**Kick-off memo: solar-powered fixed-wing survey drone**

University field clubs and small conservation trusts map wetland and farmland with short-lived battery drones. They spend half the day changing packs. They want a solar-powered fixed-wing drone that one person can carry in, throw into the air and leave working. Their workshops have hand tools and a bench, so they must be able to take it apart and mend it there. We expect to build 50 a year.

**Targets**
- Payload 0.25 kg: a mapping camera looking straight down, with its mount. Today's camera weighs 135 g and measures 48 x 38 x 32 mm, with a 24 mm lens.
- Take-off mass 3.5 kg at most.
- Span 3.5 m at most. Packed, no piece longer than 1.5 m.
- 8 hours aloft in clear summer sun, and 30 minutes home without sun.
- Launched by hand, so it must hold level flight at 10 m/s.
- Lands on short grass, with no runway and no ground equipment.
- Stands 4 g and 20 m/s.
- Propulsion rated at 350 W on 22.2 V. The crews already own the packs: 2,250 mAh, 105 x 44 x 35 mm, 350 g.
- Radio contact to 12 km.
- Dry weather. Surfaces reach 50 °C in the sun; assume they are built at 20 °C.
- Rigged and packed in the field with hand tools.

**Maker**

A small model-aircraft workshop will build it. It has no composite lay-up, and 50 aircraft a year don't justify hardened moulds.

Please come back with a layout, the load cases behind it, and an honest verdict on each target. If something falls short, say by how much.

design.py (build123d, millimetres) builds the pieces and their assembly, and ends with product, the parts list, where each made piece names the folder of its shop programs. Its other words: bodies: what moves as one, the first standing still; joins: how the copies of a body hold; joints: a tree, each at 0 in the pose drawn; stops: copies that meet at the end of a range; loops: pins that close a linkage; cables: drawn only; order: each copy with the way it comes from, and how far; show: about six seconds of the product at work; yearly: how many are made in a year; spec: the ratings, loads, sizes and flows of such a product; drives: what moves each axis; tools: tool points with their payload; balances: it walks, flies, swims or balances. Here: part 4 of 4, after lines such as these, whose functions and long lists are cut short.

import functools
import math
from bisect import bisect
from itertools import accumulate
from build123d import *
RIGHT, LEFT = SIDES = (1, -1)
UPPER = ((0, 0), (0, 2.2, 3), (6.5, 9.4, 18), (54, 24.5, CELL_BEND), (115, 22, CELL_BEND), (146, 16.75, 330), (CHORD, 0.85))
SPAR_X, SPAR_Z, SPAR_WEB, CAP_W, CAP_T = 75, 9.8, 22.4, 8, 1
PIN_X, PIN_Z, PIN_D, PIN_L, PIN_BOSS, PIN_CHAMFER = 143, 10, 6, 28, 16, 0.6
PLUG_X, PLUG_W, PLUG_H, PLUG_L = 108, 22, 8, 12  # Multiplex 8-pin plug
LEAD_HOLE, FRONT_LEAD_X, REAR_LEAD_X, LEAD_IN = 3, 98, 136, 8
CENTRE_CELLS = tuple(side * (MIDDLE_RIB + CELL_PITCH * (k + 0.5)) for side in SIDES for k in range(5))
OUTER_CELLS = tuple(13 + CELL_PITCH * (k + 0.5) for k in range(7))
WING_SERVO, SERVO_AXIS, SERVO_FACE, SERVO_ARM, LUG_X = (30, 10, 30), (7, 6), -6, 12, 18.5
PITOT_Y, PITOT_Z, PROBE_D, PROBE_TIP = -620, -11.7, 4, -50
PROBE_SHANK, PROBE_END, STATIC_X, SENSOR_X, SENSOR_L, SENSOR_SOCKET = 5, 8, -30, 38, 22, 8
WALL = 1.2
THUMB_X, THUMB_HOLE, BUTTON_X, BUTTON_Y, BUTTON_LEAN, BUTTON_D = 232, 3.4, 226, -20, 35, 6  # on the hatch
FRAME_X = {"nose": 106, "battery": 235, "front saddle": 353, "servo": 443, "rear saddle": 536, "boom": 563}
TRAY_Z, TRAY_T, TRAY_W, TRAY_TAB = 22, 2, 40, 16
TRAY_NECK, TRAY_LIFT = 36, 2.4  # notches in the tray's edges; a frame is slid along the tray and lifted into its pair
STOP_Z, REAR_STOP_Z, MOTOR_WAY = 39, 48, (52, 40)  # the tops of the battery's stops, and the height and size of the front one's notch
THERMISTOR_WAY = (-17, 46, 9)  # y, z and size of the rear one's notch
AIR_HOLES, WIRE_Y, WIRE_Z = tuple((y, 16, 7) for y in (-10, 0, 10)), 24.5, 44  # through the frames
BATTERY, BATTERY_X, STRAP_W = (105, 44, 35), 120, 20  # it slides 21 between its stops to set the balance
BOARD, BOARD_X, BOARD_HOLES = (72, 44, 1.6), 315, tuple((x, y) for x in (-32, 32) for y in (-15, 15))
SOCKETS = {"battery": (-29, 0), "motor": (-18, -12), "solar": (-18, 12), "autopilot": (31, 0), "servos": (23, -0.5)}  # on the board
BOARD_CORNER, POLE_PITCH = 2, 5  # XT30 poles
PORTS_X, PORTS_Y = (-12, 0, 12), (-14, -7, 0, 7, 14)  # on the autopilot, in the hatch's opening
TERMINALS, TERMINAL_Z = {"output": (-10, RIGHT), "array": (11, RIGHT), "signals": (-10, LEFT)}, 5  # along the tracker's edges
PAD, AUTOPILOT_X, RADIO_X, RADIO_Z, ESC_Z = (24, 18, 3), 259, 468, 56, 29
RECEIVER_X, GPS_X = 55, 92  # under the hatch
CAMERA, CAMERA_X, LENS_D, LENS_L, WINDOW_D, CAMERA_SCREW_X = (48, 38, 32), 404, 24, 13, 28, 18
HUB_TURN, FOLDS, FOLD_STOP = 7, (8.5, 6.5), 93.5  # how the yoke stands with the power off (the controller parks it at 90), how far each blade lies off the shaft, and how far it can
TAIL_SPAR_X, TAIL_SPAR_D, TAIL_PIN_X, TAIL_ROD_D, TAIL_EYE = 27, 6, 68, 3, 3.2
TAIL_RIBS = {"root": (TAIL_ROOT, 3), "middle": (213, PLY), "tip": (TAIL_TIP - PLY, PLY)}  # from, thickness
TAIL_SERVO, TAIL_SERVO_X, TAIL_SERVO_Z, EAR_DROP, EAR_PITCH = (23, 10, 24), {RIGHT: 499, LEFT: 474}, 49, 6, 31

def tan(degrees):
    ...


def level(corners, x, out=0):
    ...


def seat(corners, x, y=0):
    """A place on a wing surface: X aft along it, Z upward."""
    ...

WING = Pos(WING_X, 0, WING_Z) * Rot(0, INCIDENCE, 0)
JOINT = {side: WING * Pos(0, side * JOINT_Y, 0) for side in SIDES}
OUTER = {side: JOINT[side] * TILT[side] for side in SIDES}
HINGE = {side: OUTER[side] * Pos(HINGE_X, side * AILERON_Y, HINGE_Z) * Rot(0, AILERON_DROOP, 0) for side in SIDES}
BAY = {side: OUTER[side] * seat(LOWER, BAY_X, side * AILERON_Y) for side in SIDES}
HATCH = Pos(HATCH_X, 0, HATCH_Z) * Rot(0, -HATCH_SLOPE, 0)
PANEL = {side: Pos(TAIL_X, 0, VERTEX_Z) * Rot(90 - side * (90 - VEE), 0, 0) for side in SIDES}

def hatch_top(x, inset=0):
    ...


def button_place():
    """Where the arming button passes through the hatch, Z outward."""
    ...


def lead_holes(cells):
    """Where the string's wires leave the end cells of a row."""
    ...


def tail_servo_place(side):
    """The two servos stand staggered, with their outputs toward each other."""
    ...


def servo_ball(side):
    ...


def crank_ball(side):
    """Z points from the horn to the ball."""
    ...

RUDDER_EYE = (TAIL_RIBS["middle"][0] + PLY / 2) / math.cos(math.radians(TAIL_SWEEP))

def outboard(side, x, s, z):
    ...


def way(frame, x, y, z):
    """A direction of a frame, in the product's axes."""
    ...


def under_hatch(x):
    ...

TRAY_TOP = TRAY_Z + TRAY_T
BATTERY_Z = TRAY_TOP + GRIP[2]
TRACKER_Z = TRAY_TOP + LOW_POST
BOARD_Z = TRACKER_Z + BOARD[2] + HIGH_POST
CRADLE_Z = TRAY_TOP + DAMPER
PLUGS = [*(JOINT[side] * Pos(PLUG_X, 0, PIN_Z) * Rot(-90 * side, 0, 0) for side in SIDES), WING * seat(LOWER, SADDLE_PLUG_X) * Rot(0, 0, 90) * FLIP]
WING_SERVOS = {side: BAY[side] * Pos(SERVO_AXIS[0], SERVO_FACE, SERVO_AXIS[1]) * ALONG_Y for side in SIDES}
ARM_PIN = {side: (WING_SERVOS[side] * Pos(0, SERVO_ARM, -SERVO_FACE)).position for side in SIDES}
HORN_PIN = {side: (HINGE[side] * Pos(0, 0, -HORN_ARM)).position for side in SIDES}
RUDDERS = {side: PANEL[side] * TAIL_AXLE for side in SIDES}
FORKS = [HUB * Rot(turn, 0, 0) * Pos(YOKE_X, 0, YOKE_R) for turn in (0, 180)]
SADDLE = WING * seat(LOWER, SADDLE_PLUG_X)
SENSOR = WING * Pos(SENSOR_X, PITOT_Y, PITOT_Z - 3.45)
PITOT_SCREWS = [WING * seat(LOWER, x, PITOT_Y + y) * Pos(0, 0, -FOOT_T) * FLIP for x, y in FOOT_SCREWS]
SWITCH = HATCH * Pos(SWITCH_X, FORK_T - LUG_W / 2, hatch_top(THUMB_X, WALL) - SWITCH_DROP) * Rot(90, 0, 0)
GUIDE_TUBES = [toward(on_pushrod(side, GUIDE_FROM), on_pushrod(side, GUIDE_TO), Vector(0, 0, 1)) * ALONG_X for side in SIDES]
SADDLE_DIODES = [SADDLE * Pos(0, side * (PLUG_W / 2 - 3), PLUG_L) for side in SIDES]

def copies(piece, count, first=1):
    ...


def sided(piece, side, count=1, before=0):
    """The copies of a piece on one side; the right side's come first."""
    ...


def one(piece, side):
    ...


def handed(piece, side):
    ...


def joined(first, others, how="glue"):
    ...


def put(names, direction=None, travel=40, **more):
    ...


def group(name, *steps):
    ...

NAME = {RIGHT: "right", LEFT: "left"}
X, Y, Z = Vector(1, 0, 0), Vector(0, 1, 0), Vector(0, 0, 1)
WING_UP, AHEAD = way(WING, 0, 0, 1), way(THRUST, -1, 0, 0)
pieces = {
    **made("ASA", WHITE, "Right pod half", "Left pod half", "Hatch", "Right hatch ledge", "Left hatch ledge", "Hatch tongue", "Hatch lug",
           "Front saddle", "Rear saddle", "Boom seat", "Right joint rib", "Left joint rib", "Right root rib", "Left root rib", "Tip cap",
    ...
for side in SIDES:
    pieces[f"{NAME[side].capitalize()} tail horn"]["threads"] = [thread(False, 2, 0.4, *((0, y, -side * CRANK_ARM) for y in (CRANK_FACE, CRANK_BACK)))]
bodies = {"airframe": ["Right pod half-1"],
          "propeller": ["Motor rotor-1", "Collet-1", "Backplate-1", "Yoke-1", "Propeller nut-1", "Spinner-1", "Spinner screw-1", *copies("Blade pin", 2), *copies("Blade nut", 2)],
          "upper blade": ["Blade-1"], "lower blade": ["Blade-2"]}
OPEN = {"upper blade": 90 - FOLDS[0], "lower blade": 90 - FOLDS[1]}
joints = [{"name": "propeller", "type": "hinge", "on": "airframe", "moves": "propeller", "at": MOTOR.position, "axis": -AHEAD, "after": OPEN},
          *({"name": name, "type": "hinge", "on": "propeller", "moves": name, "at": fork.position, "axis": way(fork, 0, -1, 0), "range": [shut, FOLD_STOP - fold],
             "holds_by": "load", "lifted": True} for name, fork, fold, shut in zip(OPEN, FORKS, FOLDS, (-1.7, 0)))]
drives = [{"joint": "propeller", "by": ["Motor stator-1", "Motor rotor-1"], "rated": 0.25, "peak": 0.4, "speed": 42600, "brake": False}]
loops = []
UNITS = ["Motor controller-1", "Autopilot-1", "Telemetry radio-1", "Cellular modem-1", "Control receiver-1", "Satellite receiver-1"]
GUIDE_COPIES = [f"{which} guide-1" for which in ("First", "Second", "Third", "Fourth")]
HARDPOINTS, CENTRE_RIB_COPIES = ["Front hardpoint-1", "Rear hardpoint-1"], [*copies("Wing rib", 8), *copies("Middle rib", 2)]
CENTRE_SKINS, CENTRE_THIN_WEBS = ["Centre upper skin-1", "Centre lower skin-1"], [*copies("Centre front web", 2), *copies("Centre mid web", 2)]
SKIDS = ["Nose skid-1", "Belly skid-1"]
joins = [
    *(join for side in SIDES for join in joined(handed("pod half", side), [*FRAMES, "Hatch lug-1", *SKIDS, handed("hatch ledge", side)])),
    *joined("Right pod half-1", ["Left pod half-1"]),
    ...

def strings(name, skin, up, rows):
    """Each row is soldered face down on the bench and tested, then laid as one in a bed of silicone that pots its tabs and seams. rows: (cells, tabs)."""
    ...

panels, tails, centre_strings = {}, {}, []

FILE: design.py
for side in SIDES:
    name = NAME[side]
    up, out, aft = way(OUTER[side], 0, 0, 1), way(OUTER[side], 0, side, 0), way(HINGE[side], 1, 0, 0)
    upper, lower, root = (handed(piece, side) for piece in ("upper skin", "lower skin", "root rib"))
    ribs = [*sided("Wing rib", side, 2, 8), *sided("Short rib", side, 2), *sided("Hinge rib", side, 3)]
    caps, sleeve_copy = sided("Outer spar cap", side, 2), sided("Joiner sleeve", side, 1, 2)[0]
    thin_webs = [one("Outer front web", side), one("Outer mid web", side)]
    inner_seams, inner_strings = strings(f"{name} centre", CENTRE_SKINS[0], WING_UP,
                                         {row.lower(): (sided(f"{row} cell", side, 5), sided(f"{row} tab", side, 6)) for row in ("Front", "Rear")})
    outer_seams, outer_strings = strings(f"{name} outer", upper, up,
                                         {row.lower(): (sided(f"{row} cell", side, n, 10), sided(f"{row} tab", side, n + 1, 12)) for row, n in (("Front", 7), ("Rear", 2))})
    centre_strings += inner_strings
    aileron_ribs = [*sided("Aileron rib", side, 4)[:2], one("Horn rib", side), *sided("Aileron rib", side, 4)[2:]]
    clevises, clevis_screws, jam_nuts = (sided(piece, side, 2) for piece in ("Clevis", "Clevis screw", "Jam nut"))
    servo = [one("Wing servo", side), one("Wing servo arm", side)]
    bodies |= {f"{name} aileron": [one("Aileron skin", side), one("Aileron horn", side), one("Aileron edge", side), *aileron_ribs],
               f"{name} aileron servo": servo[1:], f"{name} aileron link": [one("Aileron rod", side), *clevises, *clevis_screws, *jam_nuts]}
    joints += [
        {"name": f"{name} aileron", "type": "hinge", "on": "airframe", "moves": f"{name} aileron", "at": HINGE[side].position, "axis": -side * out, "range": [-12, 20]},
        {"name": f"{name} aileron servo", "type": "hinge", "on": "airframe", "moves": f"{name} aileron servo", "at": WING_SERVOS[side].position, "axis": -side * out},
        {"name": f"{name} aileron link", "type": "hinge", "on": f"{name} aileron servo", "moves": f"{name} aileron link", "at": ARM_PIN[side], "axis": -side * out}]
    loops += [{"between": [f"{name} aileron link", f"{name} aileron"], "at": HORN_PIN[side], "axis": -side * out}]
    drives += [{"joint": f"{name} aileron", "by": servo, "rated": 0.3, "peak": 0.5, "speed": 340, "brake": False}]
    joins += [
        *joined(handed("joint rib", side), [one("Joiner sleeve", side), one("Wing socket", side)]),
        *joined(handed("joint rib", side), sided("M3 insert", side, 1, 1), "press"),
        *(join for web_copy in ("Centre front web", "Centre mid web") for join in joined(one(web_copy, side), [one("Middle rib", side), *sided("Wing rib", -side, 4)])),
        *(join for skin in (upper, lower) for join in joined(skin, [*ribs, root, one("Outer nose rod", side), one("Outer rear web", side), *thin_webs])),
        *joined(lower, [caps[0]]), *joined(upper, [lower, caps[1]]), *inner_seams, *outer_seams,
        *joined(one("Servo frame", side), [lower, one("Outer spar web", side), one("Outer rear web", side)]),
        *joined(one("Outer spar web", side), [*ribs, *caps, sleeve_copy, root]),
        *(join for web_copy in (one("Outer rear web", side), *thin_webs) for join in joined(web_copy, ribs)),
        *joined(root, [sleeve_copy, one("Incidence pin", side), one("Plug retainer", side)]), *joined(sleeve_copy, [one("Wing joiner", side)]),
        *joined(one("Wing plug", side), [one("Bypass diode", side)], "solder"),
        *joined(one("Tip cap", side), [ribs[-1]]), *joined(one("Hinge tube", side), [one("Tip cap", side)]),  # a dab at the tip, cut to draw the tube
        *joined(one("Aileron skin", side), [*aileron_ribs, one("Aileron horn", side), one("Aileron edge", side)]), *joined(one("Aileron horn", side), [aileron_ribs[2]])]
    bay_down = way(BAY[side], 0, 0, -1)
    panels[side] = [
        group(f"{name} aileron", put(one("Aileron skin", side)), *(put(rib, side * out, 620) for rib in aileron_ribs),
              put(one("Aileron edge", side), aft, 10), put(one("Aileron horn", side), way(HINGE[side], 0, 0, -1))),
        group(f"{name} aileron link", put(one("Aileron rod", side)),
              *(put(pair[end], (ARM_PIN[side] - HORN_PIN[side]) * (1 - 2 * end), 10) for pair in (jam_nuts, clevises) for end in (0, 1))),
        group(f"{name} root rib", put(root), *(put(one(piece, side), side * Y, 20) for piece in ("Wing plug", "Plug retainer", "Bypass diode"))),
        group(f"{name} outer panel", put(lower), put([caps[0], one("Outer nose rod", side)], up), put(one("Servo frame", side), up),
              put([one("Outer spar web", side), one("Outer rear web", side), *thin_webs], up), put(ribs, up), put(caps[1], up),
              put(sleeve_copy, -out, 130), put(f"@{name} root rib", -out), put(one("Wing joiner", side), -out, 130), put(one("Incidence pin", side), -side * Y),
              put(upper, up), *outer_strings,
              put(f"@{name} aileron", aft, 70), put(one("Tip cap", side), out), put(one("Hinge tube", side), out, 620),
              put(servo, bay_down), put(sided("Servo screw", side, 2), bay_down, 20), put(one("Servo cover", side), bay_down, 20),
              put(sided("Servo screw", side, 4, 4), bay_down, 20), put(f"@{name} aileron link", -up, 20), put(clevis_screws, side * out, 10))]

    span, face, chord, hinge = way(PANEL[side], 0, 1, 0), way(PANEL[side], 0, 0, 1), way(RUDDERS[side], 1, 0, 0), way(RUDDERS[side], 0, 1, 0)
    tail_ribs, cores = [one(f"Tail {which} rib", side) for which in TAIL_RIBS], [one(f"{which} tail core", side) for which in ("Inner", "Outer")]
    rudder_ribs, studs, links, ends = (sided(piece, side, count) for piece, count in (("Ruddervator rib", 3), ("Ball stud", 2), ("Ball link", 2), ("Pushrod end", 2)))
    servo, horn, pushrod = [one("Tail servo", side), one("Tail servo arm", side)], handed("tail horn", side), handed("pushrod", side)
    jam_nuts, tail_skins, nose = sided("Jam nut", side, 2, 4), [one("Stabiliser skin", side), one("Mirrored stabiliser skin", side)], one("Tail nose rod", side)
    rearward = (crank_ball(side).position - servo_ball(side).position).normalized()
    bodies |= {f"{name} ruddervator": [one("Ruddervator skin", side), *rudder_ribs, horn, one("Ruddervator edge", side), studs[1]], f"{name} tail servo": [servo[1], studs[0]],
               f"{name} pushrod": [pushrod, *links, *ends, *jam_nuts]}
    joints += [
        {"name": f"{name} ruddervator", "type": "hinge", "on": "airframe", "moves": f"{name} ruddervator", "at": (RUDDERS[side] * Pos(0, RUDDER_EYE, 0)).position,
         "axis": -side * hinge, "range": [-20, 20]},
        {"name": f"{name} tail servo", "type": "hinge", "on": "airframe", "moves": f"{name} tail servo", "at": tail_servo_place(side).position, "axis": Z},
        {"name": f"{name} pushrod", "type": "ball", "on": f"{name} tail servo", "moves": f"{name} pushrod", "at": servo_ball(side).position, "axis": rearward}]
    loops += [{"between": [f"{name} pushrod", f"{name} ruddervator"], "type": "ball", "at": crank_ball(side).position}]
    drives += [{"joint": f"{name} ruddervator", "by": servo, "rated": 0.2, "peak": 0.35, "speed": 275, "brake": False}]
    joins += [
        *(join for skin in tail_skins for join in joined(skin, [*tail_ribs, *cores, nose])), *joined(one("Tail spar", side), [*tail_ribs, *cores, "Tail joiner-1"]),
        *joined(one("Tail cap", side), [tail_ribs[2]]), *joined(one("Tail hinge rod", side), [tail_ribs[0]]), *joined("Tail mount-1", [tail_ribs[0]]),
        *joined(one("Ruddervator skin", side), [*rudder_ribs, horn, one("Ruddervator edge", side)]), *joined(pushrod, ends)]
    tails[side] = [
        put(links[0], Z, 60), put(jam_nuts[0], Z, 60),
        group(f"{name} pushrod", put(pushrod), put(ends[0], -rearward, 20), put(ends[1], rearward, 20), put(jam_nuts[1], rearward, 20), put(links[1], rearward, 20)),
        put(f"@{name} pushrod", rearward, 830),
        group(f"{name} tail skeleton", put(one("Tail spar", side)), put(tail_ribs[1], span, 220), put(tail_ribs[0], -span), put(tail_ribs[2], span), put(cores, X, 70)),
        group(f"{name} ruddervator", put(one("Ruddervator skin", side)), *(put(rib, hinge, 220) for rib in rudder_ribs), put(horn, -hinge),
              put(one("Ruddervator edge", side), chord, 10), put(studs[1], -hinge, 10)),
        group(f"{name} tail panel", put(tail_skins[1]), put(f"@{name} tail skeleton", face, 20), put(nose, face, 20), put(tail_skins[0], face, 20),
              put(f"@{name} ruddervator", chord, 70), put(one("Tail cap", side), span), put(one("Tail hinge rod", side), hinge, 420)),
        put(f"@{name} tail panel", span, 80)]

HATCH_UP = way(HATCH, 0, 0, 1)
UNIT_WAYS = ([-3 * X, 70 * Z], [70 * Z], [-10 * Y, 50 * Z], [10 * Y, 50 * Z])
GUIDE_WAYS = [way(place, 0, 0, 1) for place in GUIDE_TUBES]
order = [
    group("front saddle", put("Front saddle-1"), put(copies("M4 insert", 2), -WING_UP, 10)),
    group("rear saddle", put("Rear saddle-1"), put(copies("M4 insert", 2, 3), -WING_UP, 10)),
    group("socket", put("Boom seat-1"), put("Boom socket-1", X, 50)),
    *(group(f"board nuts {k}", put(f"Board nut cage-{k}"), put(copies("M3 nut", 2, 2 * k - 1), Z, 10)) for k in (1, 2)),
    group("servo nuts", put("Servo nut cage-1"), put(copies("M2 nut", 4), Z, 10)),
    # The trays' tabs and notches space and square the frames and the boom's seat, and the ladder that they make lines up the pod's halves.
    # Until the pod's glue has set, the saddles' four inserts are screwed to the drilled plate that also sets the wing's hardpoints.
    group("frames", put("Equipment tray-1"), put("Battery frame-1", path=[-TRAY_LIFT * Z, -140 * X]), put("@front saddle", path=[-TRAY_LIFT * Z, 110 * X]),
          put("Nose frame-1", -X), put("Servo bulkhead-1", X), put("Servo tray-1", X), put("@rear saddle", X, 50), put("@socket", X, 10),
          *(put(f"@{nuts}", -Z, 10) for nuts in ("board nuts 1", "board nuts 2", "servo nuts")), put([*copies("Battery grip", 2), *copies("Camera damper", 4)], Z, 20)),
    group("motor", put(["Motor stator-1", "Motor rotor-1"]), put("Firewall-1", AHEAD), put(copies("Motor screw", 4), AHEAD, 15)),
    group("hatch lug", put("Hatch lug-1"), put("M3 insert-1", HATCH_UP, 10)),
    put("Right pod half-1"), put("@frames", -Y, 70), put("@motor", -Y, 60), put("@hatch lug", -Y), put("Left pod half-1", -Y, 70),
    *(put(skid, -Z, 20) for skid in SKIDS),
    # The pod is shut: all else goes in through the hatch or the wing's saddle.
    *(put(handed("hatch ledge", side), path=[-10 * side * Y, 40 * Z]) for side in SIDES),
    put(copies("Low standoff", 4), Z, 70),
    put("Solar tracker-1", path=[Z, -39 * X, 22 * Z, -10 * X, 50 * Z]), put(copies("High standoff", 4), Z, 70),
    put("Power board-1", path=[4 * Z, -48 * X, 50 * Z]), put(copies("M3 screw", 4), Z, 50),
    *(put(name, path=path) for pad, case, path in zip(copies("Foam pad", 4), UNITS, UNIT_WAYS) for name in (pad, case)),
    put("Solar switch-1", path=[way(HATCH, -25, 0, 0), 30 * Z]), put("Switch nut-1", path=[-15 * Y, way(HATCH, -25, 0, 0), 30 * Z]),
    group("camera", put("Camera-1"), put("Camera cradle-1", -Z, 20), put(copies("M3 screw", 2, 5), -Z, 10)),
    put("@camera", Z, 80), put("Camera window-1", -Z, 20),
    *(put([one("Tail servo", side), one("Tail servo arm", side)], Z, 80) for side in SIDES), put(copies("M2 screw", 4), Z, 60), put(["Ball stud-1", "Ball stud-3"], Z, 50),
    group("guides", put("Boom post-1"), put("Guide tube-1", GUIDE_WAYS[0], 10), *(put(guide_copy, GUIDE_WAYS[0], 560) for guide_copy in GUIDE_COPIES),
          put("Guide tube-2", GUIDE_WAYS[1], 560)),
    group("boom", put("Boom-1"), put("@guides", -X, 700), put("Tail joiner-1", Z), put("Tail mount-1", Z, 60),
          *(put(one("Tail pin", side), way(PANEL[side], 0, 1, 0), 15) for side in SIDES)),
    put("@boom", X, 70), put("Boom bolt-1", Z), put("Boom nut-1", -Z, 10),
    *(step for side in SIDES for step in tails[side][:4]), *(step for side in SIDES for step in tails[side][4:]),
    *(group(f"{NAME[side]} joint rib", put(handed("joint rib", side)), put(sided("M3 insert", side, 1, 1), -WING_UP, 10)) for side in SIDES),
    group("sensor", put("Airspeed sensor-1"), put(copies("Pitot hose", 2), way(WING, -1, 0, 0), 10)),
    group("pitot", put("Pitot fairing-1"), put("@sensor", WING_UP, 20), put("Pitot probe-1", way(WING, -1, 0, 0))),
    group("saddle socket", put("Socket seat-1"), put("Wing socket-3", way(SADDLE, 0, 0, -1), 15), put(copies("Bypass diode", 2, 3), WING_UP, 10)),
    group("centre panel", put("Centre lower skin-1"), put(["Centre spar cap-1", "Centre nose rod-1", *HARDPOINTS], WING_UP), put("@saddle socket", way(SADDLE, 0, 0, 1)),
          put(["Centre spar web-1", "Centre rear web-1", *CENTRE_THIN_WEBS], WING_UP), put(CENTRE_RIB_COPIES, WING_UP), put("Centre spar cap-2", WING_UP),
          *(step for side in SIDES for step in (put(f"@{NAME[side]} joint rib", side * Y), put([one("Joiner sleeve", side), one("Wing socket", side)], side * Y, 130))),
          put("Centre upper skin-1", WING_UP), *centre_strings,
          put("@pitot", -WING_UP), *(put(name, way(place, 0, 0, 1), 20) for name, place in zip(copies("Pitot screw", 4), PITOT_SCREWS)),
          put("Wing plug-3", way(PLUGS[2], 0, 0, 1), 15)),
    put("@centre panel", WING_UP), put([*copies("Front wing screw", 2), *copies("Rear wing screw", 2)], WING_UP),
    *(step for side in SIDES for step in (*panels[side], put(f"@{NAME[side]} outer panel", side * Y, 130), put(one("Lock screw", side), -WING_UP, 20))),
    put("Battery-1", Z, 70), put("Battery strap-1", in_place="wound"),
    group("hatch", put("Hatch-1"), put(["Hatch tongue-1", *copies("Foam pad", 2, 5)], -HATCH_UP, 20), put(UNITS[4:], -HATCH_UP, 20),
          put("Arming button-1", way(HATCH * Rot(BUTTON_LEAN, 0, 0), 0, 0, 1), 15)),
    put("@hatch", path=[way(HATCH, 9, 0, 0), way(HATCH, 0, 0, 40)], turn={"at": (HATCH * Pos(0, 0, hatch_top(0, WALL))).position, "axis": -Y, "angle": 8}),
    put("Thumb screw-1", HATCH_UP, 15),
    group("hub", put("Yoke-1"), *(put(f"Blade-{k + 1}", way(fork, 0, 0, 1), 20) for k, fork in enumerate(FORKS)),
          *(put(f"{piece}-{k + 1}", way(fork, 0, side, 0), 20) for piece, side in (("Blade pin", 1), ("Blade nut", -1)) for k, fork in enumerate(FORKS))),
    put("Collet-1", AHEAD), put("Backplate-1", AHEAD), put("@hub", AHEAD, 160), put("Propeller nut-1", AHEAD, 15),
    put("Spinner-1", AHEAD), put("Spinner screw-1", AHEAD, 20),
]


def cable(d, colour, *corners):
    """A lead along straight runs, bent round each corner."""
    points = [Vector(corner) for corner in corners]
    runs = [(b - a).normalized() for a, b in zip(points, points[1:])]
    through = [(points[0], runs[0])]
    for corner, u, v in zip(points[1:], runs, runs[1:]):
        reach = max(3.3 * d * tan(u.get_angle(v) / 2), 1)
        through += [(corner - u * reach, u), (corner + v * reach, v)]
    return {"d": d, "finish": f"{colour} rubber", "through": [["airframe", *place] for place in (*through, (points[-1], runs[-1]))]}


def at(frame, x=0, y=0, z=0):
    return (frame * Pos(x, y, z)).position


def cell_lead(frame, x, y, z=PIN_Z):
    """From a cell's pad down through the skin to the height z."""
    pad = frame * seat(UPPER, x, y)
    return [pad.position, at(pad, z=z - level(UPPER, x))]


def socket_lead(name, z, pole=0):
    """From a socket on the power board up to the height z."""
    x, y = SOCKETS[name]
    return [(BOARD_X + x, y + pole * POLE_PITCH / 2, height) for height in (BOARD_Z + BOARD[2], z)]


def port_lead(row, column, z):
    """From the height z down into one of the autopilot's sockets."""
    return [(AUTOPILOT_X + PORTS_X[row], PORTS_Y[column], height) for height in (z, TRAY_TOP + PAD[2] + 13.5)]


def tracker_lead(name, pole):
    """From the pod's wall into one of the tracker's terminals."""
    x, side = TERMINALS[name]
    return [(BOARD_X + x + pole * POLE_PITCH / 2, side * y, TRACKER_Z + TERMINAL_Z) for y in (WALL_Y, BOARD[1] / 2 - 1)]


def past_boards(side, z, row, column):
    """Forward through the saddle frame and over the boards' edge to one of the autopilot's sockets."""
    return [(FRAME_X["front saddle"] + 13, side * LANE_Y, z), (BOARD_X - BOARD[0] / 2 + 6, side * LANE_Y, z), *port_lead(row, column, z)]


def beside_battery(side, lift):
    """Over the battery frame and along the wall to the motor controller."""
    return [(FRAME_X["battery"] + 5, side * WIRE_Y, REAR_STOP_Z + 5 + lift), (190, side * WIRE_Y, WIRE_Z + lift), (FRAME_X["nose"], side * WIRE_Y, WIRE_Z + lift),
            (ESC_X, side * (16 - lift), ESC_Z + 9)]


def wing_loop(y, back):
    """Aft from the saddle's plug at y, and forward again at back: slack to lift the wing and pull the plug."""
    return [at(SADDLE, PLUG_H / 2, y, -2.5), (452 + abs(back - y) / 4, y, 79), (452 + abs(back - y) / 4, back, 76), (385, back, 74)]


def on_diode(side, face):
    """The outer (1) or inner (-1) face of one of the saddle's diodes."""
    return at(SADDLE_DIODES[side == LEFT], 2, side * face * 1.15, 6)


LANE_Y, WALL_Y, ESC_X = 21, 27, FRAME_X["nose"] - PAD[2] - 3.5
POWER, SOLAR, SIGNAL, LOOM = 2.6, 1.8, 1.6, 2.6  # 16 AWG, 18 AWG, 26 AWG servo lead, six cores of 26 AWG
POLES = {1: "red", -1: "black"}
INNER_LEAD, OUTER_LEAD = lead_holes(CENTRE_CELLS[:5])
ROOT_LEAD, TIP_LEAD = lead_holes(OUTER_CELLS)

# Rails
#   Array, 22 V 4.8 A: 38 cells in series, a bypass diode across each outer panel and each half wing -> wing plugs -> solar switch -> tracker (18 AWG).
#   Bus, 22.2 V (25.2 V full), 18 A peak: battery, and tracker through a 10 A fuse -> shunts on the power board.
#   Motor branch: bus -> its own 30 A fuse -> motor controller (35 A, limited to 16 A; XT30, 16 AWG). A fault here leaves the controls live.
#   5 V 3 A, fused step-down on the power board -> autopilot, and from its ports the radios, the satellite receiver and the camera (1.4 A in all).
#   5.8 V 3 A, second step-down -> the autopilot's servo rail -> four servos (0.7 A each, stalled) and the airspeed sensor.
# Charge: the tracker gives 2.25 A (1 C) and what the autopilot adds over its lead for the measured load; the battery's thermistor stops it outside 0 to 45 C.
# Motor: three phases from the controller, which brakes it so that the blades fold, and parks them level by the motor's position sensor; throttle from the autopilot. 13.5 A, 340 W on a full pack.
# Aileron servos and airspeed sensor: loom, saddle plug and panel plugs. Tail servos: their own leads. Each servo holds its driver and potentiometer.
# The arming button on the hatch cuts the autopilot's motor and servo outputs; the solar switch under it opens the array before the battery is unplugged.
cables = [
    *(cable(POWER, colour, (BATTERY_X + BATTERY[0] - 7, pole * POLE_PITCH / 2, BATTERY_Z + BATTERY[2]), (BATTERY_X + BATTERY[0] - 7, pole * POLE_PITCH / 2, 71),
            *socket_lead("battery", 71, pole)[::-1]) for pole, colour in POLES.items()),
    *(cable(POWER, colour, *socket_lead("motor", 68 + 1.5 * pole, pole), (270, -LANE_Y + 0.5, 66 + 1.5 * pole), *beside_battery(LEFT, 1.5 * pole)) for pole, colour in POLES.items()),
    *(cable(SOLAR, colour, *socket_lead("solar", 66, pole), (*tracker_lead("output", -pole)[0][:2], 66), *tracker_lead("output", -pole)) for pole, colour in POLES.items()),
    *(cable(2, colour, (56.5, y, 19), (62, y, 14.2), (90, y, 11), (ESC_X, y, ESC_Z - 9)) for y, colour in ((-2.5, "red"), (0, "yellow"), (2.5, "black"))),  # taped to the belly
    cable(SIGNAL, "grey", (56.5, 5, 19.7), (62, 5, 14.2), (90, 5, 11), (ESC_X, 5, ESC_Z - 9)),  # the motor's position sensor
    cable(SOLAR, "red", *wing_loop(2, 18.5), (368, 18.5, 69), (340, 19, 70), at(SWITCH, 4.7, 0, -22), at(SWITCH, 4.7, 0, -13)),
    cable(SOLAR, "red", at(SWITCH, -4.7, 0, -13), at(SWITCH, -4.7, 0, -21), (*tracker_lead("array", -1)[0][:2], 62), *tracker_lead("array", -1)),
    cable(SOLAR, "black", *wing_loop(4, 16.5), (366, 16.5, 66), (346, 18, 66), (*tracker_lead("array", 1)[0][:2], 64), *tracker_lead("array", 1)),
    cable(SIGNAL, "white", (BATTERY_X + BATTERY[0], *THERMISTOR_WAY[:2]), (241, *THERMISTOR_WAY[:2]), (252, -24, 44), (298, -WALL_Y, 43), *tracker_lead("signals", 1)),  # thermistor
    cable(SIGNAL, "grey", *port_lead(0, 0, 50)[::-1], (258, -22, 49), (278, -25, 46), (290, -WALL_Y, 38), *tracker_lead("signals", -1)),  # charge control
    cable(LOOM, "grey", *wing_loop(-1, -18.5), *past_boards(LEFT, 61, 1, 0)),
    cable(2, "grey", *socket_lead("autopilot", 63), (325, -6, 63), *port_lead(1, 1, 63)),
    cable(2, "red", *socket_lead("servos", 63), (318, 6, 63), *port_lead(1, 3, 63)),
    cable(SIGNAL, "orange", *port_lead(0, 4, 54)[::-1], *beside_battery(RIGHT, 0)),
    cable(SIGNAL, "grey", at(HATCH * button_place(), z=-6), at(HATCH * button_place(), z=-12.5), (294, -11, 75), (215, -17, 72), (215, -7, 66),
          *port_lead(0, 1, 64)),  # with slack to lift the hatch
    cable(SIGNAL, "grey", at(under_hatch(GPS_X), 13, -4, PAD[2] + 4), (225, 9, 76), (272, 18, 76), (272, 9, 68), *port_lead(0, 3, 66)),
    cable(SIGNAL, "grey", at(under_hatch(RECEIVER_X), 8, -8, PAD[2] + 2), (152, 17, 68), (205, 17, 72), (278, 14, 79), (278, 6, 65), *port_lead(1, 2, 65)),
    cable(SIGNAL, "grey", (RADIO_X - 18, LANE_Y, RADIO_Z), *past_boards(RIGHT, RADIO_Z, 2, 4)),
    cable(SIGNAL, "grey", (RADIO_X - 20, -LANE_Y, RADIO_Z), (436, -LANE_Y, RADIO_Z), (420, -22, 44), (382, -22, 44), *past_boards(LEFT, 54, 2, 1)),
    cable(SIGNAL, "grey", *((CAMERA_X - 16, 0, z) for z in (CRADLE_Z + TRAY_T + CAMERA[2] + 1.5, 77)), (CAMERA_X - 26, 0, 77), *past_boards(RIGHT, 58, 1, 4)),
    *(cable(SIGNAL, "orange", (TAIL_SERVO_X[side] + side * 12, TAIL_SERVO[1] / 2, 47), (TAIL_SERVO_X[side] + side * 12 - 6, 14, 53 + side), (440, 15, 53 + side),
            (432, 23, 53 + side), (380, 23, 53 + side), *past_boards(RIGHT, 53 + side, 2, column)) for side, column in ((RIGHT, 3), (LEFT, 2))),
    cable(SOLAR, "black", on_diode(RIGHT, -1), on_diode(LEFT, -1)),
    cable(SIGNAL, "grey", at(SENSOR, SENSOR_SOCKET, 0, 7), at(WING, SENSOR_X + SENSOR_SOCKET, PITOT_Y, 9), at(WING, 55, -82, SPAR_Z), at(WING, 90, -82, SPAR_Z),
          at(SADDLE, -3, -PLUG_W / 2, 9.5)),
]
for side, colour in POLES.items():
    socket, plug = (JOINT[side] * Pos(PLUG_X, side * y, PIN_Z) for y in (-PLUG_L, PLUG_H))
    servo_top = BAY[side] * Pos(-2, SERVO_FACE - WING_SERVO[2] / 2, SERVO_AXIS[1] + WING_SERVO[1] / 2)
    cables += [
        cable(SOLAR, colour, *cell_lead(WING, REAR_LEAD_X, side * INNER_LEAD, 8), at(WING, REAR_LEAD_X - 1, side * 9, 8), at(SADDLE, PLUG_H / 2, side * 9, 9)),
        cable(SOLAR, "black", *cell_lead(WING, FRONT_LEAD_X, side * INNER_LEAD, 16), on_diode(side, 1)),
        cable(SOLAR, colour, *cell_lead(WING, REAR_LEAD_X, side * OUTER_LEAD), at(WING, PLUG_X + 9, side * OUTER_LEAD, PIN_Z), at(socket, 9)),
        cable(SOLAR, colour, *cell_lead(OUTER[side], REAR_LEAD_X, side * ROOT_LEAD), at(OUTER[side], PLUG_X + 9, side * ROOT_LEAD, PIN_Z), at(plug, 9)),
        cable(SOLAR, colour, *cell_lead(OUTER[side], REAR_LEAD_X, side * lead_holes(OUTER_CELLS[:2])[1]), at(OUTER[side], REAR_LEAD_X - 4, side * 302, PIN_Z),
              at(OUTER[side], FRONT_LEAD_X, side * 345, 12), *cell_lead(OUTER[side], FRONT_LEAD_X, side * TIP_LEAD, 14)[::-1]),
        cable(SOLAR, POLES[-side], *cell_lead(OUTER[side], FRONT_LEAD_X, side * ROOT_LEAD), at(plug, -9)),
        cable(SOLAR, POLES[-side], *cell_lead(WING, FRONT_LEAD_X, side * OUTER_LEAD), at(socket, -9)),
        cable(SIGNAL, "orange", at(SADDLE, 1, side * PLUG_W / 2, 9.5), at(socket)),
        cable(SIGNAL, "orange", at(plug, 5.5, 0, 2), at(OUTER[side], PLUG_X + 5.5, side * 60, 12), at(servo_top, 0, -side * 8, 3), servo_top.position)]

product = {
    "name": "Solar fixed-wing mapping drone",
    "yearly": 50,
    "pieces": pieces, "bodies": bodies, "joins": joins, "joints": joints, "loops": loops, "drives": drives, "cables": cables, "order": order,
    "stops": [{"joint": name, "at": FOLD_STOP - fold, "between": [blade, "Yoke-1"]} for name, fold, blade in zip(OPEN, FOLDS, copies("Blade", 2))],
    "tools": [{"on": "Camera-1", "at": [CAMERA_X, 0, CRADLE_Z + TRAY_T - LENS_L], "payload_kg": 0.25}],
    "balances": True,
    "show": [
        {"move": OPEN, "seconds": 0.8},
        {"move": {"propeller": 720, "right aileron": 20, "left aileron": -12, "right ruddervator": 20, "left ruddervator": -20}, "seconds": 1.3, "steady": True},
        {"move": {"propeller": 1440, "right aileron": -12, "left aileron": 20, "right ruddervator": -20, "left ruddervator": 20}, "seconds": 1.3, "steady": True},
        {"move": {"propeller": 2160, "right aileron": 0, "left aileron": 0, "right ruddervator": 20, "left ruddervator": 20}, "seconds": 1.3, "steady": True},
        {"move": {"propeller": 2520, "right ruddervator": 0, "left ruddervator": 0}, "seconds": 0.8},
        {"move": dict.fromkeys(OPEN, 0), "seconds": 0.8}],
    "spec": {"size": [1351, 3000, None], "grams": 3000, "volts": 22.2, "watts": 350,
             "loads": [  # air loads at 4 g and 20 m/s, and the motor's peak
                 *({"on": one("Outer spar web", side), "newtons": 31, "way": way(OUTER[side], 0, 0, 1), "at": outboard(side, SPAR_X, 390, SPAR_Z).position} for side in SIDES),
                 *({"on": one("Tail spar", side), "newtons": 10, "way": way(PANEL[side], 0, 0, -side), "at": at(PANEL[side], TAIL_SPAR_X, 190)} for side in SIDES),
                 {"joint": "propeller", "newton_metres": 0.4}]},
}
